**Background**

A supplier of welding cells sells to machine builders, who fit the cells into lines for car and battery parts. It needs a floor-mounted six-axis laser welding robot, complete with its welding head. Builders lay out fixtures around it, so a replacement robot must return to the same place. The laser, its fibre, the chiller and the control cabinet belong to the cell.

**Goals**

- Reach 1,437 mm from the swivel axis to the wrist point.
- Carry 6 kg at the tool flange, welding head included.
- Turn at 225°/s in the three main axes, 425°/s in the next two and 629°/s in the last.
- Serve fixtures over at least 300° around the base.
- Return to a point within ±0.1 mm.
- Weld round seams up to 14 mm across at ten turns a second.
- Give a spot under 0.6 mm from a 0.1 mm fibre, with argon over the whole seam.

**Constraints**

- Volume is 150 a year. The maker is a foundry and machine shop. It sets at most twelve chills in a mould and cannot heat treat light-alloy castings.
- The robot with its head weighs no more than 200 kg.
- It stands on four M16 anchors on a 300 mm square.
- The cell supplies up to 4 kW at 976 nm through a QBH plug, 200 V servo power, water at 4 bar in 10 mm hoses, and 25 l/min of argon in a 6 mm hose.
- Between elbow and head, no hose or cable may hang loose where a fixture can catch it. The laser fibre is the exception; the cell hangs it from above.
- If a main axis runs past its range at full speed, no main structural part may break.
- It works indoors, in welding fume and spatter.

---

**What 6 kg at full stretch asks**

The worst static case is the arm stretched out level. I allow 14 kg for the upper arm, 22 for the elbow with its motors, 8 for the forearm, 3 for the wrist, 4 for the lines and 6 for the head. About the shoulder that makes 14 × 0.25 + 22 × 0.65 + 8 × 1.05 + 3 × 1.3 + 4 × 0.8 + 6 × 1.45 = 42 kg m, or 410 N m. The elbow sees about 130 N m. The stretched arm has an inertia of about 57 kg m² round the swivel and 40 round the shoulder.

**Where the reach comes from**

The shoulder stands 160 mm in front of the swivel axis. The upper arm is 580 long. The wrist lies 640 forward of the elbow and 210 above it, and the last axis is offset by 24. Stretched, that is 160 + 580 + √(640² + 210²) + 24 = 1,437.6 mm.

The upper arm stands on the robot's right only. A fork would hold the elbow from both sides, but its second leg would stand where the elbow motor is. The price of one side is twist: 39 kg beyond the elbow, 119 mm off the arm's middle, gives 46 N m, which a box with 10 mm walls carries easily: 46,000 / (2 × 134 × 64 × 10) = 0.3 MPa of shear where it is closed and some 5 MPa beside a window, against about 48 at yield.

**Three large drives, no balancer**

A 1,600 W motor of 5.1 N m on a 121:1 cycloidal reducer gives 5.1 × 121 × 0.8 = 490 N m at the shoulder, against 410 needed. A balancing spring would relieve it, but adds a mechanism that the motor doesn't need. The elbow's 750 W motor gives 2.4 × 121 × 0.8 = 230 N m against 130.

A swivel motor on the axis would block the way for the lines. It stands 72 mm aside instead, and drives a hollow 32.5:1 reducer through 21 and 75 teeth. That gives 220 N m rated and 660 at peak, which brings the stretched arm to full speed in 57 × 3.93 / 660 = 0.34 s.

Each of these three reducers carries its link on its own main bearings. At the shoulder's peak torque, the level arm's weight and inertia press on the shoulder with about 1,650 N, so the swivel's bearings see 1,450 + 0.16 × 1,650 = 1,710 N m of tilt; the supplier must confirm that rating. One anchor on the diagonal then takes 1,710 / 0.424 = 4.0 kN.

**Links that stay as cast**

At 150 a year sand patterns pay and die casting tools don't. The base is cast iron. The turret is ductile iron, since its stop lugs are only 30 mm wide, against 90 for the base's. The links beyond the shoulder are A356, cored and left as cast.

The upper arm is a box of 144 by 74 mm with 10 mm walls. At its middle window the section modulus is about 130 cm³, so the shoulder's peak of 1,450 N m gives 11 MPa. The screw seats are the tighter limit. Twelve M10 at 21 kN press their 20 mm washers on 219 mm² at 96 MPa, and hold 12 × 21,000 × 0.12 × 0.055 = 1,660 N m by friction. As-cast A356 yields at about 83 MPa, so a steel ring under the heads must spread the load, and the preload left after creep must be measured.

Most covers are laser cut from sheet. Gears are hobbed and hardened. The cable clamps in base and turret, the tube's liner and the lead cassette are printed in PA12, which needs no tools.

**Lines through the joints**

Hoses outside the forearm would be simple, but would catch on fixtures. Three 6 mm hoses and the 8 mm head cable therefore run in a coil spring, 42 mm outside and 36 inside, along the roll axis and through the hollow wrist. The forearm is a beam to the right of this spring, with its two motors over the root.

In the base, six lines make a slack loop under the deck and rise through a lined steel tube. The wrist motors' leads lie side by side in a ribbon, which winds round the roll shaft like a clock spring and allows 230° each way where the axis needs 190°.

**A wrist with a 45 mm hole**

The last axis needs a drive that leaves its middle open. A shaft through the bend reducer turns three spur gears and a hypoid pinion, which passes 24 mm beside the hole's axis and drives a 33:1 ring. Shims set the pinion's depth and the ring's backlash.

Bend sees about 14 N m: 6 × 9.81 × 0.2 = 12 from the head and 2 from the wrist. Roll also carries the one-sided forearm, 8 kg some 70 mm off the axis, at right angles to that: √(14² + 5.5²) = 15 N m. A 150 W motor gives roll 20 N m and a 100 W motor gives bend 18. Twist has 9 N m, against 6 × 9.81 × 0.15 = 8.8 for 6 kg held 150 mm off its axis; the gear efficiency behind that margin is a guess and has to be measured.

**Moving the spot, not the arm**

A 14 mm circle at ten turns a second needs 63² × 0.007 = 28 m/s². Done with the shoulder, that swings 40 × 28 / 1.45 = 770 N m to and fro on top of gravity. The effective torque is then √(410² + 770² / 2) = 680 N m, against 490 rated.

Instead, two fused silica plates, 16 mm thick and tilted 39°, turn in the beam. Each shifts it by 16 × sin 39° × (1 − 0.777 / 1.306) = 4.1 mm. Together they cover a circle of 16 mm. Small belt-driven servos turn them at up to 1,000 rpm.

Lenses of 70 and 220 mm image the fibre at 0.1 × 220 / 70 = 0.31 mm. I estimate that the tilted plates add up to 0.17 mm of blur.

**Argon without a jet**

The focus lies about 11 mm below a copper nozzle. Through its 28 mm mouth, 25 l/min leaves at 0.7 m/s, slow enough not to blow out the melt. Eight 1.2 mm jets send part of the gas across the protective window; the rest passes a 0.2 mm ring gap that spreads it evenly.

**Stops that bend**

At full speed the stretched arm holds ½ × 57 × 3.93² = 440 J round the swivel. A rigid stop would pass that into the castings. A soft S355 pin with a 22 mm waist yields at 355 × 22³ / 6 = 630 N m, so a bend of 40° takes up 630 × 0.70 = 440 J at about 21 kN. The shoulder has a like pin with a 20 mm waist. The elbow's stop has hollow ends that fold. All three are renewed after such a blow.

**Assembly and service**

The turret is lowered with its reducer and bolted from below; then come shoulder, arm, elbow, forearm, wrist and head. Pilots centre the links, and diamond pins clock them. Notches across the joints take a flat gauge to reset zero. Motor plates have slots to tension the belts. The window comes out with the nozzle. The slack loop is reached through the bottom plate, but only with the robot lifted off the floor. Nobody may reach under it while it hangs, so the robot comes with a service stand, bought in welded: a 12 mm steel plate, 960 mm square with a round 350 mm opening, on four upright legs of 60 × 60 × 4 mm square tube. It bolts to the four anchor holes and holds the robot 600 mm up, on feet 900 mm apart each way. The folded robot's centre of gravity lies below the shoulder and within 50 mm of the swivel axis, so the stand tips only past a lean of arctan((450 − 50) / (600 + 420)) = 21°. The robot stays folded and unplugged on it: under power, up to 1,710 N m of tilt would beat the 174.5 × 9.81 × 0.4 = 685 N m that hold it down. Before its first use each stand is loaded with 350 kg, twice the robot's mass.

**Check against the brief**

- Volume: sand castings, machined parts and sheet suit 150 a year.
- Reach: met, 1,437.6 mm.
- Payload: rated torque suffices at every axis, with the masses allowed above; to be tested, once the tilt ratings of the reducers' bearings are confirmed.
- Speeds: to be tested. The arm's motors must turn at 4,350 to 5,600 rpm.
- Swing: met, 340°.
- Repeatability: to be tested. I estimate 0.03 mm of lost motion at the spot from the twist axis's spur gears, and 0.06 / 56 / 32.5 × 1,437 = 0.05 mm at full reach from the swivel's; the backlash left at the hypoid ring comes on top, as does the reducers' own. Both have to be worked out.
- Round seams: met, 16 mm and up to 16 turns a second.
- Spot: estimated under 0.5 mm, to be tested.
- Argon cover and 4 kW: to be tested.
- Connections: met, with a QBH socket, two inlets for 10 mm hose, one for 6 mm and coded 250 V sockets for the servo power.
- Fume and spatter: to be tested. The argon jets keep fume off the window, but not heavy spatter.
- Mass: met, 174.5 kg with the head; the guards, the thicker pins and the steel ring at the shoulder may add 25.5.
- Floor: met, with four 18 mm holes on a 300 mm square. Two 10 mm pins bring a replacement's base back to its place; how closely its tool returns, given the pins' play and the reset zeros, isn't shown yet and needs a sum.
- Loose lines: met along the forearm and through the wrist, missed at both ends. The hoses and the head cable loop free behind the elbow, and outside the head the hoses run to its fittings and short leads to its motors. The hoses' loop and the head cable's, which ends at the box behind the elbow, each need a smooth conduit with a spring retractor on the elbow, whose travel has to be worked out. The cable's way on from that box needs a fixed guide, and the head a sheet hood over its lines, whose weight counts toward the 6 kg. The cell's fibre may limit the twist axis in use.
- Overrun: missed with the pins as drawn. On paper they take up the arm's energy at swivel and shoulder, but the spinning rotors, the motors' push and, at the shoulder, the arm's weight add to it. The sums leave almost nothing for them, so both waists must be thickened to suit all of these together; the castings then take a harder blow, which has to be worked out and tested. The elbow's folding stop has no such sum yet, and needs one.

The weak spots are my own and stay open. The window is only 67 mm from the melt and will need changing often; I must measure its life and ask the buyer whether it will do. The lower plate motor clears flat work by 20 mm, which limits how far the head leans toward the wrist to arctan(20 / 73) = 15°. If the buyer's fixtures need more, that motor must move. The turret needs all twelve chills, so its first casting must be sectioned or X-rayed at the shoulder seat.

I haven't yet drawn the guards for the lines, the stronger pins or the steel ring under the shoulder's screws into the model that follows, and all three hold up its release. The stand is no part of the robot, so the model leaves it out; it must be ready before a robot is first lifted for service.

design.py (build123d, millimetres) builds the pieces and their assembly, and ends with product, the parts list, where each made piece names the folder of its shop programs. Its other words: bodies: what moves as one, the first standing still; joins: how the copies of a body hold; joints: a tree, each at 0 in the pose drawn; couples: gears, screws, belts and cables; cables: drawn only; order: each copy with the way it comes from, and how far; show: about six seconds of the product at work; stands: false if it is held, hung or bolted down; mounted: what a wall, door or bench holds; in_place: wound, tied or threaded where it sits; yearly: how many are made in a year; spec: the ratings, loads, sizes and flows of such a product; drives: what moves each axis; tools: tool points with their payload; unit: two parts of one bought reducer or screw. Part 1 of 6:

FILE: design.py
"""Six-axis laser welding robot, 1437 mm reach to its wrist point, with a trepanning head on its hollow wrist."""

import functools
import math
from bisect import bisect
from dataclasses import dataclass
from itertools import accumulate

from build123d import *


# Each link has a frame of its own on its joint: x forward, y to the robot's left, z up.
# A feature names the side that it is cut from and the coordinate of its face there.
# Its points are (y, z) on an X side, (x, z) on a Y side and (x, y) on a Z side. An outline's third number is a corner radius.
# A turned profile is a list of (diameter, place along the axis, chamfer).


@dataclass
class Drilled:
    """Plain holes; seat is a counterbore (diameter, height over the face) that leaves the face for a screw's head, sink a countersink's diameter."""
    side: str
    level: float
    points: list
    d: float
    depth: float
    seat: tuple = None
    through: bool = True
    sink: float = 0


@dataclass
class Reamed:
    """H7 holes for dowels, with a lead-in."""
    side: str
    level: float
    points: list
    d: float
    depth: float
    through: bool = False


@dataclass
class Tapped:
    """Threads, drawn at the major diameter; a blind one is drilled three pitches deeper."""
    side: str
    level: float
    points: list
    m: float
    depth: float
    through: bool = False
    fine: float = None


@dataclass
class Bored:
    """A round seat with a lead-in; cored is the hole that is there before. Without a depth it is the lead-in alone."""
    side: str
    level: float
    at: tuple
    d: float
    depth: float
    cored: float = 0
    fit: bool = True
    lead: float = 0.5
    through: bool = False


@dataclass
class Grooved:
    """A ring groove in a face, between two diameters."""
    side: str
    level: float
    at: tuple
    inner: float
    outer: float
    depth: float


@dataclass
class BackFaced:
    """The face at the far end of a bore, cut to the diameter d by a disc cutter of that width, which comes through the bore."""
    side: str
    level: float
    at: tuple
    d: float
    width: float
    bore: float


@dataclass
class Milled:
    """A floor at level, cleared inside the outline up to height, round an island if there is one."""
    side: str
    level: float
    outline: list
    height: float
    island: list = None


@dataclass
class Faced:
    """An outermost face, with the rectangle (u0, v0, u1, v1) that it lies in."""
    side: str
    level: float
    area: tuple
    height: float = 3


@dataclass
class Plate:
    """Flat sheet: cuts are (u, v, diameter) or outlines, taps are (u, v, thread, fine pitch)."""
    t: float
    outline: list
    cuts: list = ()
    taps: list = ()


@dataclass
class Folded:
    """Plates in a row along x, each from x = 0 to its length, with a bend between two."""
    legs: list
    angles: list
    radius: float


def polar(r, angle, centre=(0, 0)):
    return centre[0] + r * math.cos(math.radians(angle)), centre[1] + r * math.sin(math.radians(angle))


def ring(circle, count, start=0, centre=(0, 0)):
    return [polar(circle / 2, start + 360 * k / count, centre) for k in range(count)]


def grid(us, vs):
    return [(u, v) for u in us for v in vs]


def oblong(u0, v0, u1, v1, r=0):
    return [(u0, v0, r), (u1, v0, r), (u1, v1, r), (u0, v1, r)]


def square(side, r=0, centre=(0, 0)):
    return oblong(centre[0] - side / 2, centre[1] - side / 2, centre[0] + side / 2, centre[1] + side / 2, r)


def circle(d, centre=(0, 0)):
    return square(d, d / 2, centre)


def clipped(half, corner, r=0):
    """A square with its corners cut off."""
    a, b = half, half - corner
    return [(u, v, r) for u, v in [(a, -b), (a, b), (b, a), (-b, a), (-a, b), (-a, -b), (-b, -a), (b, -a)]]


def groove(d, floor, start, end):
    """The points of a square groove in a turned profile."""
    return [(d, start), (floor, start), (floor, end), (d, end)]


def sized(points, *size):
    return [(*p, *size) for p in points]


def spoke(inner, outer, width, angle, centre=(0, 0), r=0):
    """An oblong that lies along a radius."""
    return [(*polar(s * width / 2, angle + 90, polar(along, angle, centre)), r) for along, s in ((inner, -1), (outer, -1), (outer, 1), (inner, 1))]


def notch(side, floor, height, r, angle, centre=(0, 0)):
    """A notch 6 wide and 2 deep in a rim of radius r. Two across a joint are its zero mark: a flat gauge drops into both."""
    return Milled(side, floor, spoke(r - 2, r + 10, 6, angle, centre, 2.9), height)


def dowel(side, level, points, d, through=False):
    """The holes that dowels and diamond pins are set into, for half their length."""
    return Reamed(side, level, points, d, DOWEL_LENGTH[d] / 2 + through, through)


def mate(hole, centre=(0, 0)):
    """The holes across the joint that those dowels slide into, about its centre."""
    return Reamed("+-"[hole.side[0] == "+"] + hole.side[1], hole.level, [(u - centre[0], v - centre[1]) for u, v in hole.points], hole.d, DOWEL_LENGTH[hole.d] / 2 + 1)


# ---------------------------------------------------------------- links
SHOULDER = (160, 420)
UPPER_ARM, ELBOW_RISE, FOREARM, WRIST_RISE, FLANGE_X, BEAM_X = 580, 210, 640, 24, 125, 200
POSE = {"swivel": 0, "shoulder": -40, "elbow": 15, "roll": 0, "bend": 25, "twist": 0}
RANGES = {"swivel": (-170, 170), "shoulder": (-90, 155), "elbow": (-180, 85), "roll": (-190, 190), "bend": (-110, 130), "twist": (-200, 200)}
AXIS = (0, 0)
STOCK = 3  # on the machined faces of castings
# On the diameter: off a spigot, on a pressed shaft, on dowels and a bearing's seats, between the parts of a bought unit
SLIP, PRESS, SEAT_FIT, GAP = 0.04, 0.04, 0.008, 0.4
BOND_GAP = 0.02  # on the diameter, for retaining compound
DOWEL_LENGTH, DOWEL_LEAD, REAM_STOCK, REAM_ROOM = {3: 10, 4: 10, 5: 10, 6: 16, 10: 20}, 0.3, 0.2, 0.6  # round dowels are ISO 2338 m6
# A diamond pin clocks each link on its pilot, and is the second of each pair of dowels. Its shank is bonded, so it can't turn.
# Its head bears only round the circle, and takes up 0.12 in the distance of the holes
DIAMOND_LAND, DIAMOND_FLANK = 1 / 6, 30  # the width of its two lands, by the diameter; the angle of its flanks
PITCH = {2.5: 0.45, 3: 0.5, 4: 0.7, 5: 0.8, 6: 1, 8: 1.25, 10: 1.5, 12: 1.75}
CLEAR = {3: 3.4, 4: 4.5, 5: 5.5, 6: 6.6, 8: 9, 10: 11}
CAP_HEAD = {3: (5.5, 2.5), 4: (7, 3), 5: (8.5, 4), 6: (10, 5), 8: (13, 6), 10: (16, 8)}  # ISO 4762: head, key
BUTTON_HEAD = {3: (5.7, 1.65, 2), 4: (7.6, 2.2, 2.5), 5: (9.5, 2.75, 3)}  # ISO 7380: head, height, key
PAN_HEAD = {2.9: (5.5, 2.4, 2)}  # ISO 7049: head, height, recess
WASHER = {5: (10, 1), 6: (12, 1.6), 10: (20, 2)}  # hardened and captive on the screw: diameter, thickness
SINK = 2.24  # ISO 10642: the head, by the thread
BEARINGS = {"688": (8, 16, 5), "708": (8, 22, 7), "798": (8, 19, 6), "6800": (10, 19, 5), "6708": (40, 50, 6), "6709": (45, 55, 6), "6807": (35, 47, 7), "6810": (50, 65, 7), "6812": (60, 78, 10)}
JOURNALS, BORES = ({name: round(sizes[k] + s * SEAT_FIT, 3) for name, sizes in BEARINGS.items()} for k, s in ((0, 1), (1, -1)))

# ---------------------------------------------------------------- motors, gears and belts
# side, flange, end of the stator, length, pilot, its height, screw circle, screw, shaft, its length
MOTORS = {1600: (130, 12, 122, 175, 110, 6, 145, 8, 22, 45), 750: (80, 8, 80, 148, 70, 3, 90, 5, 19, 35), 150: (40, 8, 74, 114, 30, 2.5, 46, 4, 8, 25), 100: (40, 8, 62, 102, 30, 2.5, 46, 4, 8, 25),
          30: (38, 5, 28, 55, 30, 2, 45, 3, 6, 18)}
KEYS = {1600: (8, 3, 10, 37), 750: (6, 2.5, 7, 27), 150: (3, 1.2, 10, 24), 100: (3, 1.2, 10, 24)}  # DIN 6885: width, height over the shaft, its two ends from the flange; the scan motors' shafts have a flat
SWIVEL_MODULE, CENTRE_TEETH, PINION_TEETH = 1.5, 75, 21
WRIST_MODULE, TWIST_TEETH, IDLER_TEETH = 1, 26, 46
BACKLASH = 0.02  # off each gear's teeth, in modules
BELT_PITCH, BELT_LINE, BELT_BACK, BELT_WIDTH = 3, 0.38, 1.2, 6  # HTD 3M
GROOVE_D, GROOVE_DEPTH, TOOTH_TIP = 2, 1.2, 0.3  # ISO 13050 H3M, with open flanks and rounded tips; the root has the radius of a 2 mm cutter
MOTOR_TEETH, ROLL_TEETH, WRIST_TEETH, SCAN_MOTOR_TEETH, HOLDER_TEETH = 32, 84, 48, 20, 54
RATIOS = {"swivel": 32.5, "shoulder": 121, "elbow": 121, "roll": 30, "bend": 50, "twist": 33}

# ---------------------------------------------------------------- base
FOOT, FOOT_PAD, FOOT_Z, PLATE_Z = 350, 76, 8, 26
ANCHORS, ANCHOR_D = grid((-150, 150), (-150, 150)), 18  # for M16 anchors
DRUM_D, DRUM_Z, DRUM_WALL, NECK_X, NECK_Y, NECK_Z = 335, 172, 14, -175, 123, 160
DECK_UNDER, DECK_Z, DECK_PILOT, CARRIER_D = 70, 88, 80, 150
CARRIER_BOLTS, BOX_BOLTS = ring(120, 9), grid((-100, 100), (66, 132))
TUBE_D, TUBE_BORE, TUBE_SEAT, TUBE_TOP = 55, 48, 80, 200  # its collar lies shut in under the reducer
TABLE_HOLES = Drilled("+Z", PLATE_Z, grid((-85, 85), (-164, 164)), 8, PLATE_Z - FOOT_Z)  # they hold the casting on the table
DECK_DOWEL, DATUM_HOLES = dowel("+Z", DECK_Z, [polar(60, 20)], 10), Reamed("-Z", 0, grid([118], (-150, 150)), 10, 12)  # two pins in the floor bring the robot back to its place
# The stops of swivel and shoulder are pins of tough mild steel in a urethane sleeve. A blow at full speed bends the waist by up to 40 degrees, which holds the force to 25 kN; the pin is then renewed
STOP_D, STOP_PLAY, STOP_CONE, STOP_FREE = 32, 0.1, 5, 39
STOPS = {"swivel": (22, 55), "shoulder": (20, 42)}  # waist, depth of the socket: they take 440 and 320 J
STOP_PINS = {axis: [(0, -deep), (STOP_D - STOP_PLAY, -deep, 1), (STOP_D - STOP_PLAY, 0), (waist, STOP_CONE), (waist, STOP_FREE, 1), (0, STOP_FREE)] for axis, (waist, deep) in STOPS.items()}
STOP_AT, STOP_TOP, STOP_SWING = (-185, 0), 180, 38  # the turret's dog meets it at 172 degrees; it has room to bend to each side
STOP_Z = STOP_TOP - STOP_FREE
LUG_X, LUG_Y, LUG_UNDER, LUG_ROOM, LUG_RIM = -221, 45, 80, 2.5, 9
BOTTOM_D, BOTTOM_SCREWS = 336, ring(320, 5, 36)
BOTTOM_PLATE = Plate(2, circle(BOTTOM_D), [*sized(BOTTOM_SCREWS, CLEAR[4]), (*AXIS, 8)])  # the swivel's slack loop slides on it, in grease; a leak drains through its middle
BOTTOM_Z = FOOT_Z + BOTTOM_PLATE.t
BASE_CUTS = [
    Faced("-Z", 0, (-FOOT / 2, -FOOT / 2, FOOT / 2, FOOT / 2)),
    Drilled("-Z", DECK_UNDER, CARRIER_BOLTS, CLEAR[10], DECK_Z - DECK_UNDER + STOCK, (18, STOCK)),
    Drilled("-Z", 0, ANCHORS, ANCHOR_D, PLATE_Z),
    DATUM_HOLES,
    Bored("-Z", 0, AXIS, BOTTOM_D + 2, BOTTOM_Z, DRUM_D - 2 * DRUM_WALL, False, 0),
    Tapped("-Z", BOTTOM_Z, BOTTOM_SCREWS, 4, 10),
    Drilled("+Z", PLATE_Z - 2, ANCHORS, ANCHOR_D, 0, (32, STOCK)),
    Milled("+Z", DECK_Z, circle(CARRIER_D + 24), STOCK),
    Bored("+Z", DECK_Z, AXIS, DECK_PILOT, DECK_Z - TUBE_SEAT, TUBE_BORE),
    Bored("+Z", TUBE_SEAT, AXIS, TUBE_D, TUBE_SEAT - DECK_UNDER + STOCK, TUBE_BORE, through=True),
    DECK_DOWEL,
    Bored("+Z", STOP_Z, STOP_AT, STOP_D, STOPS["swivel"][1], STOP_D - 2 * STOCK),
    notch("+Z", DRUM_Z - 6, 6, DRUM_D / 2 - 2.5, -45),
    Milled("-X", NECK_X, oblong(-140, -6, 140, LUG_UNDER - 0.5, 10), 5),
    *[Milled("-X", NECK_X, oblong(y0, LUG_UNDER - 25, y1, 176, 10), 5) for y0, y1 in ((-140, -LUG_Y - 0.5), (LUG_Y + 0.5, 140))],
    Milled("-X", NECK_X, oblong(-LUG_Y - 25, STOP_Z + 0.5, LUG_Y + 25, 176, 10), 5),
    Milled("-X", LUG_X, oblong(-LUG_Y, LUG_UNDER - 5, LUG_Y, STOP_Z + 5, 10), STOCK),
    Tapped("-X", NECK_X, BOX_BOLTS, 8, 16),
]
LINER_BORE = 44  # the liner keeps the lines off the steel, and flares at both ends
TUBE_LINER = [(LINER_BORE, DECK_UNDER - 7, 3.5), (TUBE_D - 0.6, DECK_UNDER - 7, 0.5), (TUBE_D - 0.6, DECK_UNDER), (TUBE_BORE - 0.4, DECK_UNDER), (TUBE_BORE - 0.4, TUBE_TOP + 2.5, 0.3), (LINER_BORE, TUBE_TOP + 2.5, 0.7)]
CABLE_TUBE = [(TUBE_BORE, DECK_UNDER, 1), (TUBE_D + 2 * PRESS, DECK_UNDER, 1), (TUBE_D + 2 * PRESS, TUBE_SEAT), (65, TUBE_SEAT, 0.5), (65, TUBE_SEAT + 2.5, 0.5), (TUBE_D, TUBE_SEAT + 2.5), (TUBE_D, TUBE_TOP, 1), (TUBE_BORE, TUBE_TOP, 1)]

BOX_Y, BOX_FLOOR, BOX_WALL, BOX_FRONT, BOX_ROOF = 160, 12, 7, 10, 10
SLOPE_TOP, SLOPE_LENGTH, SLOPE_ANGLE = -268, 128, 30
SLOPE = Plane((SLOPE_TOP, 0, NECK_Z), (-math.sin(math.radians(SLOPE_ANGLE)), 0, -math.cos(math.radians(SLOPE_ANGLE))), (-math.cos(math.radians(SLOPE_ANGLE)), 0, math.sin(math.radians(SLOPE_ANGLE))))
SLOPE_FOOT = SLOPE.from_local_coords((SLOPE_LENGTH, 0, 0))
SLOPE_SCREWS = grid((14, 110), (-153, 153))
LID_CENTRES, LID_HOLES = [(-230, 100), (-230, -100)], grid((-30, 30), (-50, 50))
LID_SCREWS = [(x + u, y + v) for x, y in LID_CENTRES for u, v in LID_HOLES]
LID_STUDS = [(0, -34), (0, 34)]  # clinched flush; they point down to the battery on the left, and up through the spare socket's cap on the right
SWITCH_SCREWS, SWITCH_LEAD = [(-254, -20), (-224, 20)], (-240, -38.5)
EARTH = (-318, 36)
# The six lines through the swivel: diameter, place in the comb in the base, radius of the slack loop under the deck, place in the cable tube.
# The clamps pinch them; those with plugs snap in from the side
HARNESS = {"power": (19, 62, 140, (-4, 10.5)), "signal": (12.4, 32, 123, (-12.5, -6)), "shield gas": (6, 6, 113, (2, -4.5)), "water in": (10, -16, 104, (13, 8)), "water out": (10, -38, 93, (14.5, -5)), "head": (8, -64, 83, (3, -15.5))}
PINCH = 0.4
PLUGGED, COMB_T, COMB_X, COMB_Z = ("power", "signal", "head"), 8, NECK_X - BOX_FRONT, 46
COMB_SCREWS, RISER_SCREWS = [(-100, 40), (100, 40)], [(-35, 0), (35, 0)]
BOX_CUTS = [
    Faced("+X", NECK_X, (-NECK_Y - 6, BOX_FLOOR, NECK_Y + 6, NECK_Z + STOCK)),
    Faced("+Z", NECK_Z, (SLOPE_TOP - 4, -BOX_Y, NECK_X, BOX_Y)),
    Tapped("+Z", NECK_Z, LID_SCREWS + SWITCH_SCREWS, 4, BOX_ROOF, True),
    Drilled("+Z", NECK_Z, [SWITCH_LEAD], 8, BOX_ROOF),
    Drilled("-X", NECK_X - BOX_FRONT + 1, BOX_BOLTS, CLEAR[8], BOX_FRONT - 1, (15, 2)),
    Tapped("-X", COMB_X, COMB_SCREWS, 5, BOX_FRONT, True),
    Faced(SLOPE, 0, (0, -BOX_Y - 12, SLOPE_LENGTH + 6, BOX_Y)),
    Tapped(SLOPE, 0, SLOPE_SCREWS, 4, 9),
    Milled("+Y", BOX_Y + 10, oblong(-345, 0, -295, 70, 10), STOCK),
    Tapped("+Y", BOX_Y + 10, [EARTH], 6, 12),
]
BOX_LID = Plate(2, oblong(-36, -56, 36, 56, 4), sized(LID_HOLES, CLEAR[4]) + sized(LID_STUDS, 3))
SOCKETS, SOCKET_HOLES = [(62, -120), (62, -64), (62, 110)], grid((-41.5, 41.5), (-16, 16))  # size 10B bulkhead housings, screws at 83 x 32
SOCKET_SCREWS = [(a + u, b + v) for a, b in SOCKETS for u, v in SOCKET_HOLES]
INLETS, INLET_AT, EARTH_STUD, PANEL_T = (23, 55, -9), 19, (30, -6), 4  # water in, water out, shield gas
INLET_SCREWS = grid((64, 116), (-28, 62))
INLET_COVER = Plate(2, oblong(58, -34, 122, 68, 4), sized(INLET_SCREWS, CLEAR[4]))
CONNECTOR_PLATE = Folded([
    Plate(PANEL_T, oblong(0, -BOX_Y, SLOPE_LENGTH, BOX_Y), sized(SLOPE_SCREWS, CLEAR[4]) + [oblong(u - 30, v - 17.5, u + 30, v + 17.5, 2) for u, v in SOCKETS] + [oblong(70, -22, 110, 56, 4)],
          sized([*SOCKET_SCREWS, *INLET_SCREWS, EARTH_STUD], 4, None)),
    Plate(PANEL_T, oblong(0, -BOX_Y, 35, BOX_Y), [], [(INLET_AT, y, 16, 1) for y in INLETS])], [-SLOPE_ANGLE], PANEL_T)

# ---------------------------------------------------------------- turret
CASE_Z, CASE_PILOT, CASE_BOLTS = 156, 192, ring(208, 8, 22.5)
GEAR_Z, GEAR_WIDTH, GEAR_SCREWS, SLEEVE_D, SLEEVE_BORE = 166, 14, ring(74, 6), 86, 62
CHAMBER_Z, SKIRT_Z, TURRET_Z, FLOOR_Z = 186, 175, 190, 205
TURRET_D, TURRET_WALL, LEAN, RIM_Z, BAY_Z, BAY_X, BAY_LEFT, SIDE_Y = 366, 13, 20, 308, 270, -46, 97, -183
SWIVEL_MOTOR, SWIVEL_MOTOR_Z = (0, SWIVEL_MODULE * (CENTRE_TEETH + PINION_TEETH) / 2), 246
RING_D, RING_RIGHT, RING_LEFT, RING_SEAT, RING_WEB, RING_PILOT = 222, -60, -5, -34, -14, 160
RING_BOLTS, HUB_BOLTS = ring(172, 16), ring(110, 12, 15)
# Lifting eyes: place, height. The robot is slung from a spreader, folded to shoulder -80, elbow 85, roll 180, bend 0: its centre of gravity then hangs under the line between them.
EYES = {(-14, 168): 345, (-14, -50): 345}  # the right one stands as high as the left
SHOULDER_GREASE, SWIVEL_GREASE = ring(150, 2, 12, SHOULDER), [(-38, -40), (62, 10)]  # each grease room has a nipple and a plugged outlet
SHOULDER_STOP_R, SHOULDER_LUGS, LUG_WIDTH, LUG_TIP = 128, (193, -85), 30, -76  # the arm's pin meets them 2.5 degrees past each end of the range
SWIVEL_MOTOR_SCREWS, SHOULDER_MOTOR_SCREWS = ring(MOTORS[750][6], 4, 45, SWIVEL_MOTOR), ring(MOTORS[1600][6], 4, 45, SHOULDER)
BAY_SCREWS = [polar(176, a) for a in (152, 180, 208)] + [(-53, 90), (-53, -176), (-93, -176)]
SIDE_SCREWS = [(-90, 262), (-90, 215), (44, 215), (132, 215), (132, 264), (66, 275)]
SIDE_OUTLINE = [(-100, 207), (142, 207, 4), (142, 270, 12), (88, 289, 30), (-40, BAY_Z - 1), (-100, BAY_Z - 1)]
TAB_Y, TAB_Z, TAB_HOLES = 154, (212, 221), grid([-138], (-141, 141))  # a flat tab at each rear corner
FLOOR_BOSS, FLOOR_BOSS_Z, PINION_RACE_Z = (-14, -110), 212, 198
CASE_DOWEL, RING_DOWEL = dowel("-Z", CASE_Z, [(104, 0)], 10), dowel("-Y", RING_SEAT, [polar(86, 11.25, SHOULDER)], 6)
TURRET_CUTS = [
    Faced("-Z", CASE_Z, (-120, -120, 120, 120)),
    Bored("-Z", CASE_Z, AXIS, CASE_PILOT, 6, CASE_PILOT - 6),
    Tapped("-Z", CASE_Z, CASE_BOLTS, 10, 18),
    CASE_DOWEL,
    notch("-Z", SKIRT_Z + 6, 6, 164, -45),
    Milled("-Z", CHAMBER_Z, circle(86), STOCK),
    Bored("-Z", CHAMBER_Z, AXIS, 68, 8, 58),
    Milled("+Z", SWIVEL_MOTOR_Z, square(88, 9, SWIVEL_MOTOR), STOCK),
    Bored("+Z", SWIVEL_MOTOR_Z, SWIVEL_MOTOR, MOTORS[750][4], 4, 41),
    Bored("+Z", SWIVEL_MOTOR_Z - 4, SWIVEL_MOTOR, 50, SWIVEL_MOTOR_Z - 11 - PINION_RACE_Z, 41, False, 0),
    Bored("+Z", PINION_RACE_Z + 7, SWIVEL_MOTOR, BORES["6807"], 7.5, 41),
    Tapped("+Z", SWIVEL_MOTOR_Z, SWIVEL_MOTOR_SCREWS, 5, 11),
    Tapped("+Z", FLOOR_Z, RISER_SCREWS, 4, 7.5),
    Tapped("+Z", FLOOR_Z, SWIVEL_GREASE, 6, FLOOR_Z - TURRET_Z + 1, True),
    Tapped("+Z", FLOOR_BOSS_Z, [FLOOR_BOSS], 6, 10),
    Tapped("+Z", TAB_Z[1], TAB_HOLES, 6, TAB_Z[1] - TAB_Z[0], True),
    Milled("+Z", BAY_Z, oblong(-196, -196, BAY_X + 2, 108, 9), STOCK),
    Tapped("+Z", BAY_Z, BAY_SCREWS, 4, 8),
    *[cut for p, z in EYES.items() for cut in (Milled("+Z", z, square(32, 8.5, p), STOCK), Tapped("+Z", z, [p], 12, 24))],
    Faced("-Y", SIDE_Y, (-104, TURRET_Z, 196, 292)),
    Tapped("-Y", SIDE_Y, SIDE_SCREWS, 4, 8),
    Bored("-Y", RING_RIGHT, SHOULDER, 187, RING_SEAT - RING_RIGHT, 181, False, 0),
    Bored("-Y", RING_SEAT, SHOULDER, RING_PILOT, RING_WEB - RING_SEAT, RING_PILOT - 6),
    Bored("-Y", RING_WEB, SHOULDER, MOTORS[1600][4], -RING_WEB + STOCK, 104, lead=0, through=True),  # the pilots of motor and reducer are cut in one set-up
    RING_DOWEL,
    notch("-Y", RING_RIGHT + 6, 6.5, RING_D / 2, 30, SHOULDER),
    Tapped("-Y", RING_SEAT, [(SHOULDER[0] + u, SHOULDER[1] + v) for u, v in RING_BOLTS], 6, 14),
    Milled("+Y", 0, square(134, 12, SHOULDER), STOCK),
    Bored("+Y", 0, SHOULDER, MOTORS[1600][4], 0),
    Tapped("+Y", 0, SHOULDER_MOTOR_SCREWS, 8, -RING_WEB, True),
    Tapped("+Y", RING_LEFT - 0.5, SHOULDER_GREASE, 6, RING_LEFT - RING_WEB, True),
]
BAY_COVER = Plate(2, [(BAY_X, BAY_LEFT, 3), (-160, BAY_LEFT, 8), (-183, 44, 120), (-183, -44, 120), (-152, -110, 120), (-100, -156), (-100, SIDE_Y, 3), (BAY_X, SIDE_Y, 3)], sized(BAY_SCREWS, CLEAR[4]))
SIDE_COVER = Plate(2, SIDE_OUTLINE, sized(SIDE_SCREWS, CLEAR[4]))
CENTRE_GEAR = [(SLEEVE_BORE - 4, GEAR_Z - 3, 0.5), (SLEEVE_BORE - SLIP, GEAR_Z - 3, 0.5), (SLEEVE_BORE - SLIP, GEAR_Z), (SWIVEL_MODULE * (CENTRE_TEETH + 2), GEAR_Z, 0.5), (SWIVEL_MODULE * (CENTRE_TEETH + 2), GEAR_Z + GEAR_WIDTH, 0.5), (SLEEVE_BORE - 4, GEAR_Z + GEAR_WIDTH, 0.5)]
CENTRE_GEAR_CUTS = [Drilled("+Z", GEAR_Z + 8, GEAR_SCREWS, CLEAR[5], 8, (9.5, GEAR_WIDTH - 8))]
PINION_D, PINION_HUB, PINION_TOP, PINION_SEAT, PINION_SCREW_Z = SWIVEL_MODULE * (PINION_TEETH + 2), 38, 240, 210, 226  # it is keyed, and has a bearing of its own over the teeth
PINION = [(0, GEAR_Z - 1), (PINION_D, GEAR_Z - 1, 0.5), (PINION_D, GEAR_Z + GEAR_WIDTH + 1), (26, GEAR_Z + GEAR_WIDTH + 1), (26, PINION_RACE_Z - 1), (JOURNALS["6807"], PINION_RACE_Z - 1, 0.3), (JOURNALS["6807"], PINION_RACE_Z + 7),
          (PINION_HUB, PINION_RACE_Z + 7), (PINION_HUB, PINION_TOP, 0.5), (MOTORS[750][8], PINION_TOP, 0.5), (MOTORS[750][8], PINION_SEAT), (0, PINION_SEAT)]
KEYWAY_Z = SWIVEL_MOTOR_Z - KEYS[750][3] - 0.5
PINION_KEYWAY = Milled("+Z", KEYWAY_Z, spoke(3, 15, KEYS[750][0], 0, AXIS, 2.85), PINION_TOP - KEYWAY_Z)
PINION_CUTS = [Tapped("-X", -PINION_HUB / 2, [(0, PINION_SCREW_Z)], 5, 10, True)]

# ---------------------------------------------------------------- upper arm
ARM_IN, ARM_OUT, ARM_WALL, HUB_D, HUB_FACE, HUB_SEAT, HUB_PILOT, HUB_FLOOR, CAP_Y = -82, -156, 10, 218, -63, -78, 60, -96, -108
# along the arm, rear edge, front edge, thickness, fullness
ARM_ROWS = [(-102, -20, 20, 8, 2.4), (-90, -52, 52, 17, 2.6), (-68, -79, 79, 28, 3), (-35, -98, 98, 37, 3.2), (0, -104, 103, 44, 3.4), (45, -106, 88, 55, 3.8), (95, -107, 52, 70, 5), (150, -114, 33, 76, 7), (210, -120, 24, 76, 8), (280, -123, 21, 76, 8),
            (350, -120, 22, 76, 8), (425, -111, 29, 76, 7), (480, -101, 43, 66, 6), (535, -90, 66, 46, 5), (580, -81, 79, 32, 5), (615, -71, 71, 24, 4.5), (642, -50, 50, 18, 4), (658, -18, 18, 12, 3)]
ARM_WINDOWS, WINDOW_D = [(-37, 166), (-42, 292), (-37, 418)], 62
BACK_WINDOW_D, TIES, TIE_Y = 40, ARM_WINDOWS[::2], -110  # under the arm cover, which carries two ties for the harness
ELBOW_HUB_D, ELBOW_PILOT, ELBOW_RING, ELBOW_STOP_R = 164, 100, ring(122, 16), 118
ARM_RING = [(u, UPPER_ARM + v) for u, v in ELBOW_RING]
ARM_STOP_AT, ARM_STOP_Y = (8, SHOULDER_STOP_R), -105  # the pin stands in a well that gives it room to bend, over a socket in the solid
STOP_WELL = spoke(-25, 25, 36, 0, ARM_STOP_AT, 17.9)
ELBOW_BUMPER_AT, CAP_SCREWS = (0, UPPER_ARM - ELBOW_STOP_R), [(0, -30), (0, 30)]
BUMPER_SPAN, BUMPER_R, BUMPER_HIGH = 26, 12, 17  # between the centres of its round ends; their radius
# The bumper is a urethane cap on a stop of tough mild steel, whose ends are hollow. A blow at full speed folds one in and spares the lug; stop and cap are then renewed
BUMPER_SKIN, BUMPER_WALL, BUMPER_SEAT, BUMPER_BOSS = 1.5, 2, 6, 21
TENON_X, TENON_Y, TENON_R, TENON_HIGH, TENON_LEAD, MORTISE = 7, 10, 4.5, 6.5, 0.3, 8  # a tenon takes the blow to the arm and keeps the stop from turning
CORE_R, CORE_HIGH = BUMPER_R - BUMPER_SKIN, BUMPER_HIGH - BUMPER_SKIN
BUMPER, ELBOW_STOP, BUMPER_ROOM = (oblong(-BUMPER_SPAN / 2 - r, -r, BUMPER_SPAN / 2 + r, r, r) for r in (BUMPER_R, CORE_R, CORE_R - PINCH / 2))
HOLLOW_X, HOLLOW_R = BUMPER_SPAN / 2 + CORE_R - BUMPER_WALL, CORE_R - BUMPER_WALL
ELBOW_STOP_CUTS = [
    Milled("+Z", 0, BUMPER, TENON_HIGH, oblong(-TENON_X, -TENON_Y, TENON_X, TENON_Y, TENON_R)),
    *[Milled("+Z", -CORE_HIGH - 0.5, [(s * TENON_X, -s * HOLLOW_R, TENON_R), (s * HOLLOW_X, -s * HOLLOW_R, HOLLOW_R), (s * HOLLOW_X, s * HOLLOW_R, HOLLOW_R), (s * TENON_X, s * HOLLOW_R, TENON_R)], CORE_HIGH + 0.5) for s in (1, -1)],
    Drilled("-Z", -BUMPER_SEAT, [AXIS], CLEAR[6], BUMPER_SEAT + TENON_HIGH, (11, CORE_HIGH - BUMPER_SEAT)),
]
HUB_WASHERS, RING_WASHERS = HUB_FLOOR + WASHER[10][1], HUB_FLOOR + WASHER[5][1]
HUB_DOWEL, ARM_DOWEL = dowel("+Y", HUB_SEAT, [(55, 0)], 10), dowel("+Y", ARM_IN + 1, [polar(61, 11.25, (0, UPPER_ARM))], 5)
ARM_COVER_SCREWS = [(-80, 188), (-19, 197), (-73, 412), (-12, 428)]
CLAMPS, CLAMP_SPANS, CLAMP_Y, CLAMP_HIGH = [(-46, 140), (-15, 490)], (64, 72), ARM_OUT - 4, 11
CLAMP_LINES, LINE_D = [(21, 7, -7, -20), (20, 1, -14, -23.5)], (10, 10, 8, 6)  # water in, water out, head cable, shield gas
UNION_D, UNION_ENDS, UNION_STOPS = 17.5, (-15, 26), (6, 9)  # the upper clamp grips the two water lines' unions; each hose goes home in a socket with a collet and an O-ring
CLAMP_SCREWS = [(x + side * span / 2, z) for (x, z), span in zip(CLAMPS, CLAMP_SPANS) for side in (-1, 1)]
CLAMPING_HOLES = Drilled("+Y", HUB_SEAT + STOCK, [(-96, 193), (-74, 506), AXIS], 9, HUB_SEAT + STOCK - ARM_OUT)  # they hold the casting on the table
ARM_CUTS = [
    Bored("+Y", HUB_FACE, AXIS, 166, HUB_FACE - HUB_SEAT, 0, False, 0),
    Bored("+Y", HUB_SEAT, AXIS, HUB_PILOT, 5),
    Milled("+Y", ARM_IN + 1, circle(ELBOW_HUB_D - 8, (0, UPPER_ARM)), STOCK),
    Bored("+Y", ARM_IN + 1, (0, UPPER_ARM), ELBOW_PILOT, 5),
    HUB_DOWEL,
    ARM_DOWEL,
    notch("+Y", HUB_FACE - 6, 6, HUB_D / 2 - 1, 30),
    notch("+Y", ARM_IN - 5, 5 + STOCK, ELBOW_HUB_D / 2, 135, (0, UPPER_ARM)),
    Bored("+Y", ARM_STOP_Y, ARM_STOP_AT, STOP_D, STOPS["shoulder"][1], STOP_D - 2 * STOCK),
    Milled("+Y", ARM_IN - MORTISE, spoke(-TENON_X - GAP / 2, TENON_X + GAP / 2, 2 * TENON_Y + GAP, 0, ELBOW_BUMPER_AT, TENON_R + GAP / 2), MORTISE),
    Tapped("+Y", ARM_IN - MORTISE, [ELBOW_BUMPER_AT], 6, BUMPER_BOSS - MORTISE, True),
    Faced("-Y", ARM_OUT, (-110, 100, 20, 470)),
    Tapped("-Y", ARM_OUT, ARM_COVER_SCREWS, 5, 10),
    Drilled("-Y", ARM_OUT, CLAMP_SCREWS[:2], 6, 4, through=False),
    Drilled("-Y", HUB_WASHERS, HUB_BOLTS, CLEAR[10], HUB_SEAT - HUB_WASHERS, (WASHER[10][0] + 1, 5)),
    Drilled("-Y", RING_WASHERS, ARM_RING, CLEAR[5], ARM_IN + 1 - RING_WASHERS, (WASHER[5][0] + 1, 4)),
    Milled("-Y", CAP_Y, oblong(-14, -44, 14, 44, 10), STOCK),
    Tapped("-Y", CAP_Y, CAP_SCREWS, 4, 9),
]
ARM_COVER = Plate(ARM_OUT - CLAMP_Y, [(-85, 124, 10), (-6, 124, 10), (-10, 200, 400), (-14, 300, 900), (-6, 410, 300), (32, 504, 10), (-52, 504, 10), (-86, 410, 300), (-95, 300, 900), (-90, 200, 400)], sized(ARM_COVER_SCREWS, CLEAR[5]), sized(CLAMP_SCREWS + TIES, 4, None))
HUB_CAP = Plate(2, circle(130), sized(CAP_SCREWS, CLEAR[4]))

# ---------------------------------------------------------------- elbow
ROLL = (0, ELBOW_RISE)
ELBOW_DRUM_D, ELBOW_RIGHT, ELBOW_SEAT, ELBOW_LEFT, ELBOW_WALL, NECK_RIGHT, ELBOW_FRONT, ELBOW_BACK = 150, -77, -14, 68, 8, -60, 155, -130
NECK = [(20, -48), (56, -48), (ELBOW_FRONT, 50, 14), (ELBOW_FRONT, 190), (78, 190), (59, 153, 40), (-11, 86), (-40, 40)]
NECK_NARROW = [(20, -36), (40, -36), (ELBOW_FRONT - 8, 66, 14), (ELBOW_FRONT - 8, 190), (78, 190), (59, 153, 40), (-11, 86), (-40, 40)]
ELBOW_BOX = [(-10, -72), (-10, 86), (ELBOW_BACK - STOCK, 86), (ELBOW_BACK - STOCK, -72, 9)]
ELBOW_BOX_RIGHT, MOTOR_BAY = -46, (-56, -100, 53, 53)
BARREL_D, BARREL_REAR, BARREL_FACE, ROLL_SEAT, ROLL_PILOT = 164, 76, 211, 190, 120
DUCT, DUCT_Y, DUCT_TOP = [(15, 110, 15), (68, 57, 15), (118, 112, 70), (136, 160, 60), (136, 220, 16), (66, 220, 15), (64, 158, 50)], 100, 127
DUCT_SCREWS, DUCT_BOSS_D = [(125, 209), (68, 73), (31, 110)], 11  # the bosses are slim, to freeze with the duct's wall
ELBOW_BOLTS = [polar(45, a + b) for a in range(0, 360, 90) for b in (-20, 0, 20)]
ROLL_BOLTS, ROOT_BOLTS = ring(133, 12, 15), ring(78, 6)
ELBOW_LUGS, CONDUIT, CONDUIT_Y, CONDUIT_D = (14, 70), (146, 94), -92, 41  # the bumper meets the lugs at 86 and -182 degrees
CONDUIT_BOSS, CONDUIT_STUB = [(122, 68, 8), (170, 68, 8), (170, 128, 4), (122, 128, 24)], 30
TRUNKS = [(5, -7, 18), (-5, 7, 16)]  # the sleeves of the power and the signal leads: place in the grommet, diameter
ROLL_MOTOR, ROLL_MOTOR_X, ROLL_BELT_X = (10, 82.3), 130, 143
PLATE_SLOTS, PLATE_T = [(-14, -35), (14, -35)], 4
ROLL_PLATE_SCREWS = [(ROLL_MOTOR[0] - v, ROLL_MOTOR[1] + u) for u, v in PLATE_SLOTS]
HATCH_X, HATCH_SCREWS, BOX_SCREWS = ELBOW_FRONT + 1, grid((-21, 62), (62, 112)), grid((-38, 60), (-54, 76))
REAR_SCREWS = [(-25, ELBOW_RISE - 40), (-25, ELBOW_RISE + 40), (25, ELBOW_RISE + 40)]
TOOL_PAD = grid((143, 163), (-35, 35))  # equipment pad, four M8
CARRIER_WASHERS, ELBOW_CASE_D, ELBOW_SEAL_D, ELBOW_GREASE = -8, 133, 141, [(-47.5, 34), (30, -52)]  # a lip seal shuts the grease room, which has a nipple and a plugged outlet beside the motor
ELBOW_DOWEL, ROLL_DOWEL = dowel("-Y", ELBOW_SEAT, [polar(45, -33)], 5), dowel("+X", ROLL_SEAT, [polar(66.5, 0, ROLL)], 4)
NECK_WINDOW, NECK_SEAT, BOX_LEFT, BARREL_LEFT = (83, 89), NECK_RIGHT + 1, ELBOW_LEFT + 2, 88
NECK_SCREWS, BOX_COVER_SCREWS, BARREL_SCREWS = ring(60, 4, 0, NECK_WINDOW), [(-22, 74), (-112, 74), (-112, -60), (-66, -60)], [(158, 247), (201, 247), (201, 176), (167, 231), (179, 231)]
BOX_PLUGS, NECK_HOLES = [(-100, 50), (-73, 63)], [(85, 31), (96, 19), (123, 47)]  # spare cable ways, right and left, and threads for the user's clips
CLIP_HOLES = [Tapped("-Y", y, points, 6, 10) for y, points in ((-86, [(187, ELBOW_RISE)]), (NECK_RIGHT, [(100, 168), (98, 242)]))]
LEAD_GLAND, LEAD_TIE, TIE_SEAT = Tapped("-Z", -72, [(-80, 34)], 20, 7, True, 1.5), (100, 143), 40  # a tie on a boss under the barrel holds the fixed end of the wrist leads
# The five wrist leads take up the roll as a clock spring. Their cores lie side by side in a flat ribbon, 1.3 m long, that winds between the hollow shaft and a smooth cassette:
# it allows 230 degrees each way, and never bends tighter than 16 times its thickness
RIBBON_T, RIBBON_LANE, RIBBON_TURNS, RIBBON_DIVE = 2, 6.4, 5, (-28, 33)  # between these two angles it dives through the shaft's window
CASSETTE_X, CASSETTE_FLOOR, CASSETTE_FRONT, CASSETTE_D, CASSETTE_ROOM, CASSETTE_BORE, CASSETTE_PILOT = 89, 96, 129, 106, 103, 63, 74
CASSETTE = [(CASSETTE_BORE, CASSETTE_X - 2), (CASSETTE_PILOT - GAP, CASSETTE_X - 2, 0.5), (CASSETTE_PILOT - GAP, CASSETTE_X), (CASSETTE_D, CASSETTE_X, 3.5), (CASSETTE_D, CASSETTE_FRONT + 2, 0.5), (CASSETTE_BORE, CASSETTE_FRONT + 2, 1),
            (CASSETTE_BORE, CASSETTE_FRONT), (CASSETTE_ROOM, CASSETTE_FRONT), (CASSETTE_ROOM, CASSETTE_FLOOR), (CASSETTE_BORE, CASSETTE_FLOOR)]
CASSETTE_SCREWS, CASSETTE_SEAT, RIBBON_X = [(25, -38), (-15, 42)], 82, (CASSETTE_FLOOR + CASSETTE_FRONT) / 2  # it fits one way only; the clamp base hides both heads
NECK_COVER = Plate(2, sized(ring(76, 4, 0, NECK_WINDOW), 5), sized(NECK_SCREWS, CLEAR[3]))
BOX_COVER = Plate(3, [(-124, -66, 4), (-59, -66, 4), (-59, 45, 3), (-56, 54, 3), (-15, 54, 4), (-15, 81, 4), (-124, 81, 4)], [*sized(BOX_COVER_SCREWS, CLEAR[4]), (*BOX_PLUGS[1], 25.5)], sized(grid((-118, -68), (-40, 40)), 6, None))
BARREL_TAIL = oblong(152, 144, 176, 180, 4)
BARREL_COVER = Plate(2, [*BARREL_TAIL[:2], (BARREL_TAIL[1][0], 170, 3), (207, 170, 5), (207, 253, 5), (152, 253, 5)], sized(BARREL_SCREWS, CLEAR[4]))

ELBOW_CUTS = [
    Bored("-Y", ELBOW_RIGHT, AXIS, ELBOW_CASE_D + 3, ELBOW_SEAT - ELBOW_RIGHT, 130, False, 0),
    Bored("-Y", ELBOW_RIGHT, AXIS, ELBOW_SEAL_D, 5, ELBOW_CASE_D + 3),
    Bored("-Y", ELBOW_SEAT, AXIS, MOTORS[750][4], STOCK - ELBOW_SEAT, 64, through=True),  # one bore centres both the reducer and the motor
    ELBOW_DOWEL,
    notch("-Y", ELBOW_RIGHT + 6, 6, ELBOW_DRUM_D / 2, 135),
    Milled("-Y", NECK_SEAT, sized(ring(80, 4, 0, NECK_WINDOW), 6), 1),
    Tapped("-Y", NECK_SEAT, NECK_SCREWS, 3, ELBOW_WALL - 1, True),
    *CLIP_HOLES,
    Tapped("-Y", ELBOW_BOX_RIGHT, BOX_PLUGS[:1], 25, ELBOW_WALL - 1, True, 1.5),
    Bored("-Y", CONDUIT_Y, CONDUIT, CONDUIT_D, 8, 36, False),
    Milled("+Y", 0, oblong(MOTOR_BAY[0] + 1, -80, MOTOR_BAY[2] - 1, MOTOR_BAY[3] - 1, 10), STOCK),
    Bored("+Y", 0, AXIS, MOTORS[750][4], 0),
    Drilled("+Y", CARRIER_WASHERS, ELBOW_BOLTS, CLEAR[6], CARRIER_WASHERS - ELBOW_SEAT, (WASHER[6][0] + 1, STOCK - CARRIER_WASHERS)),
    Tapped("+Y", 0, ELBOW_GREASE, 6, -ELBOW_SEAT, True),
    Milled("+Y", BOX_LEFT, oblong(-140, -80, -6, 94, 10), STOCK),
    Tapped("+Y", BOX_LEFT, BOX_COVER_SCREWS, 4, ELBOW_WALL - 1, True),
    Tapped("+Y", BOX_LEFT, BOX_PLUGS[1:], 25, ELBOW_WALL - 1, True, 1.5),
    Tapped("+Y", ELBOW_LEFT, NECK_HOLES, 6, 9),
    Milled("+Y", BARREL_LEFT, oblong(144, 134, 216, 263, 10), STOCK),
    Tapped("+Y", BARREL_LEFT, BARREL_SCREWS, 4, 8),
    Tapped("+Y", TIE_SEAT, [LEAD_TIE], 4, 6),
    Tapped("+Y", 0, ring(MOTORS[750][6], 4, 45), 5, -ELBOW_SEAT, True),
    Faced("+Y", DUCT_Y, (14, 56, 140, 224)),
    Tapped("+Y", DUCT_Y, DUCT_SCREWS, 4, 10),
    Faced("+X", BARREL_FACE, (-90, ELBOW_RISE - 86, 90, ELBOW_RISE + 86)),
    Bored("+X", BARREL_FACE, ROLL, 145, BARREL_FACE - ROLL_SEAT, 139, False),
    Bored("+X", ROLL_SEAT, ROLL, ROLL_PILOT, 20, ROLL_PILOT - 6, through=True),
    Tapped("+X", ROLL_SEAT, [(u, ELBOW_RISE + v) for u, v in ROLL_BOLTS], 4, 10),
    ROLL_DOWEL,
    notch("+X", BARREL_FACE - 6, 6 + STOCK, BARREL_D / 2, -45, ROLL),
    Milled("+X", HATCH_X, oblong(-28.5, 48, 74, 126, 9), STOCK),
    Tapped("+X", HATCH_X, HATCH_SCREWS, 4, 14, True),
    Milled("+X", ROLL_MOTOR_X, oblong(-14, 58, 56, 106, 6), STOCK),
    Tapped("+X", ROLL_MOTOR_X, ROLL_PLATE_SCREWS, 4, 10),
    Faced("-X", ELBOW_BACK, (ELBOW_BOX_RIGHT, -72, ELBOW_LEFT + 2, 86)),
    Tapped("-X", ELBOW_BACK, BOX_SCREWS, 4, 10),
    Milled("-X", BARREL_REAR, oblong(-40, ELBOW_RISE - 48, 40, ELBOW_RISE + 66, 10), 20),
    Bored("-X", BARREL_REAR, ROLL, BORES["6812"], BEARINGS["6812"][2], 70),
    Bored("-X", BARREL_REAR + BEARINGS["6812"][2], ROLL, CASSETTE_PILOT, CASSETTE_X - BARREL_REAR - BEARINGS["6812"][2], 70, False, 0, True),
    Tapped("-X", BARREL_REAR, REAR_SCREWS, 4, 9.5),
    Drilled("-X", CASSETTE_SEAT, [(y, ELBOW_RISE + z) for y, z in CASSETTE_SCREWS], CLEAR[3], CASSETTE_X - CASSETTE_SEAT, (6.5, CASSETTE_SEAT - BARREL_REAR)),
    Faced("+Z", ELBOW_RISE + 84, (134, -46, 174, 46)),
    Tapped("+Z", ELBOW_RISE + 84, TOOL_PAD, 8, 20),
]
HATCH = Plate(2, oblong(-27, 52, 68, 122, 9), sized(HATCH_SCREWS, CLEAR[4]))
GLANDS, BOARD_AT, BOARD_SIZE, BOARD_HOLES, STANDOFF = [(-16, 30), (-16, -20)], (33, 8), (50, 96), grid((-20, 20), (-42, 42)), 8
CELL_AT, CELL_PEGS = (13, -26), [(-6, 2.75), (6, 49.25)]  # an AA holder's first pin, and its two pegs from there
BOARD_SCREWS = [(BOARD_AT[0] + u, BOARD_AT[1] + v) for u, v in BOARD_HOLES]
HEAD_COUPLER, COUPLER_T, COUPLER_SEAT = (-12, 60), 15, 11  # it takes the scan motors' phases past the board
ELBOW_LID = Plate(4, oblong(ELBOW_BOX_RIGHT + 1, -67, ELBOW_LEFT + 1, 85, 7), sized(BOX_SCREWS, CLEAR[4]), sized(GLANDS, 25, 1.5) + sized(BOARD_SCREWS, 3, None) + sized([HEAD_COUPLER], 4, None))
SMALL_MOTOR_SCREWS = ring(MOTORS[100][6], 2, 45)
MOTOR_PLATE = Plate(PLATE_T, oblong(-22, -43, 22, 22, 5), [(0, 0, MOTORS[100][4] + 0.3), *sized(SMALL_MOTOR_SCREWS, CLEAR[4]), *[oblong(u - 3.5, v - 2.25, u + 3.5, v + 2.25, 2.25) for u, v in PLATE_SLOTS]])  # its slots set the belt
SHAFT_D, SHAFT_BORE, SHAFT_BODY, OUTPUT_BORE, OUTPUT_X, ROOT_X, ROOT_FACE, ROLL_SLEEVE, ROLL_FLAT = 60, 55, 61.5, 62, 210, 213, 252, 70, 0.7  # its spigot centres the forearm on the reducer
BUSH_X, BARB_X, BARB_D = 241, 244.6, 56  # the bush's four fingers snap into a groove
HOLLOW_SHAFT = [(SHAFT_BORE, BARREL_REAR + 1, 0.5), (JOURNALS["6812"], BARREL_REAR + 1, 0.5), (JOURNALS["6812"], BARREL_REAR + BEARINGS["6812"][2]), (SHAFT_BODY, BARREL_REAR + BEARINGS["6812"][2]), (SHAFT_BODY, OUTPUT_X - 7.5),
                (OUTPUT_BORE - SLIP, OUTPUT_X - 6.5), (OUTPUT_BORE - SLIP, OUTPUT_X), (92, OUTPUT_X, 0.5), (92, ROOT_X, 0.5), (SHAFT_D - SLIP, ROOT_X), (SHAFT_D - SLIP, ROOT_FACE - 2, 0.5), (SHAFT_BORE, ROOT_FACE - 2, 0.5),
                *groove(SHAFT_BORE, BARB_D + 0.6, BARB_X + 0.4, BUSH_X - 0.5)]
LEAD_WINDOWS = [oblong(CASSETTE_FLOOR - 2, -13, CASSETTE_FRONT + 2, 13, 6), oblong(ROOT_X + 0.5, -13, 238, 13, 6)]  # the wrist leads pass them in rubber liners: the rear one on the left, the front one on top
ROOT_DOWEL = dowel("-X", ROOT_X, [polar(39, 30)], 6)
HOLLOW_SHAFT_CUTS = [Drilled("+X", ROOT_X, ROOT_BOLTS, CLEAR[6], ROOT_X - OUTPUT_X), Reamed("+X", ROOT_X, ROOT_DOWEL.points, ROOT_DOWEL.d, ROOT_X - OUTPUT_X, True), *[Milled(side, 23, window, 8) for side, window in zip(("+Y", "+Z"), LEAD_WINDOWS)]]
ROLL_PULLEY_D, ROLL_HUB, ROLL_SET_X = ROLL_TEETH * BELT_PITCH / math.pi - 2 * BELT_LINE, 86, 151.5
ROLL_PULLEY = [(ROLL_SLEEVE + SLIP, ROLL_BELT_X - 3.5, 0.5), (ROLL_PULLEY_D, ROLL_BELT_X - 3.5), (ROLL_PULLEY_D, ROLL_BELT_X + 3.5), (ROLL_HUB, ROLL_BELT_X + 3.5), (ROLL_HUB, 157, 0.5), (ROLL_SLEEVE + SLIP, 157, 0.5)]
ROLL_PULLEY_CUTS = [Tapped(side, ROLL_HUB / 2, [(ROLL_SET_X, 0)], 4, (ROLL_HUB - ROLL_SLEEVE) / 2, True) for side in ("+Y", "+Z")]
SPRING_D, SPRING_WIRE, SPRING_TURNS, SPRING_WAY = 42, 3, 75, 45
# The bush is a guard tube as long as the shaft and turns with it: the spring runs inside, the wrist leads lie outside, and a rib pinches them against the shaft
GUARD_BORE, GUARD_D, GUARD_FINS = 43.2, 46.4, (150, 240, 330)
SPRING_BUSH = [(GUARD_BORE, BARREL_REAR + 1, 0.4), (GUARD_D, BARREL_REAR + 1), (GUARD_D, 142), (GUARD_D + 1, 144), (GUARD_D + 1, 150), (GUARD_D, 152), (GUARD_D, BUSH_X - 5), (GUARD_D + 2, BUSH_X + 1), (GUARD_D + 2, ROOT_FACE), (65, ROOT_FACE, 0.5), (65, 264, 1), (GUARD_BORE, 264, 2)]
BUSH_FINGERS = [(SHAFT_BORE - 4.7, BUSH_X), (SHAFT_BORE - 0.8, BUSH_X), (BARB_D, BARB_X - 1.5), (BARB_D, BARB_X - 1.1), (SHAFT_BORE - 0.2, BARB_X), (SHAFT_BORE - 0.2, ROOT_FACE + 1), (SHAFT_BORE - 4.7, ROOT_FACE + 1)]
GRIP_T, GRIP_HALF, GRIP_SCREWS, GRIP_SEAT = 19, 35, (-28, 28), 16
GRIP_BORE, GRIP_SET = SPRING_D + 0.5, 1  # the cap's half of the bore is shallower, and squeezes the spring by 0.5
GRIP = [(0, -GRIP_HALF), (GRIP_HALF - 11, -GRIP_HALF), (GRIP_HALF, 11 - GRIP_HALF), (GRIP_HALF, GRIP_HALF - 11), (GRIP_HALF - 11, GRIP_HALF), (0, GRIP_HALF)]
GRIP_CUTS = [Bored("+X", GRIP_T / 2, (-GRIP_SET, 0), GRIP_BORE, GRIP_T, 0, False, through=True), Drilled("+Y", GRIP_SEAT, [(0, z) for z in GRIP_SCREWS], CLEAR[4], GRIP_SEAT, (8, GRIP_HALF - GRIP_SEAT))]
REAR_GRIP_X, REAR_PLATE_X = 54, 64
GRIP_BASE = oblong(-36, -46, 36, 46, 10)
GRIP_BASE_CUTS = [
    Milled("-X", REAR_PLATE_X, oblong(-60, -66, 60, 66, 9), GRIP_T + 0.5, [(0, -GRIP_HALF + 2), (0, GRIP_HALF - 2), (-GRIP_HALF, GRIP_HALF - 2, 6), (-GRIP_HALF, -GRIP_HALF + 2, 6)]),
    Bored("+X", BARREL_REAR, AXIS, 70, 1, 0, False, 0),
    Bored("-X", REAR_GRIP_X - GRIP_T / 2, AXIS, GRIP_BORE, BARREL_REAR - REAR_GRIP_X + GRIP_T / 2, 0, False, through=True),
    Drilled("-X", REAR_PLATE_X, [(y, z - ELBOW_RISE) for y, z in REAR_SCREWS], CLEAR[4], BARREL_REAR - REAR_PLATE_X),
    Tapped("+Y", 0, [(REAR_GRIP_X, z) for z in GRIP_SCREWS], 4, 11),
]

# ---------------------------------------------------------------- forearm
BEAM_IN, BEAM_OUT, NOSE_IN, NOSE_SEAT, NOSE_R, COVER_OUT, FORE_WALL = -36, -97, -62, -68, 48, -118, 5
ROOF_X, ROOF_Y, ROOF_UNDER, ROOF_Z, TROUGH_D, BEAM_BLEND, ROOF_BLEND = 345, 50, 45, 100, 92, 10, 7
BEND = (FOREARM, 0)
BEAM = [(ROOT_X + 1, -51, 18), (308, -51, 14), (316, 2, 18), (680, -55, NOSE_R - 1), (697, 40, NOSE_R - 1), (358, ROOF_Z, 80), (ROOT_X + 1, ROOF_Z, 20)]
BEAM_ROOM = [(ROOT_X + 6, -46, 13), (303.7, -46, 9), (311.8, 7.7, 23), (675.9, -49.3, NOSE_R - 6), (691.2, 35.9, NOSE_R - 6), (357.6, ROOF_Z - 5, 75), (ROOT_X + 6, ROOF_Z - 5, 15)]
COVER_SCREWS = [(225, 89), (355, 93), (527, 63), (640 + 43, -12), (513, -22), (335, 6), (224, -41)]
WRIST_MOTORS, WRIST_MOTOR_Y, WRIST_BELT_Y = {"bend": (312, 72), "twist": (260, 72)}, {"bend": -76, "twist": -84}, {"bend": -89, "twist": -106}
WRIST_PLATE_SCREWS = {axis: [(x + u, z + v) for u, v in PLATE_SLOTS] for axis, (x, z) in WRIST_MOTORS.items()}
NOSE_BOLTS, NOSE_BORE = ring(72, 8, 22.5), 64
GUIDE_AT, GUIDE_TILT, GUIDE_T, GUIDE_SPAN, GUIDE_SEAT = (521, 20), 8, 26, 78, -21
GUIDE_SCREWS = [polar(side * GUIDE_SPAN / 2, 90 - GUIDE_TILT, GUIDE_AT) for side in (-1, 1)]
COUPLERS, BOND_AT, COUPLER_Y = [(262, 14), (262, -10)], (296, -24), -62  # the wrist motors' plugs and the earth lug lie right under the cover
NOSE_DOWEL = dowel("-Y", NOSE_SEAT, [polar(36, 0, BEND)], 3, True)
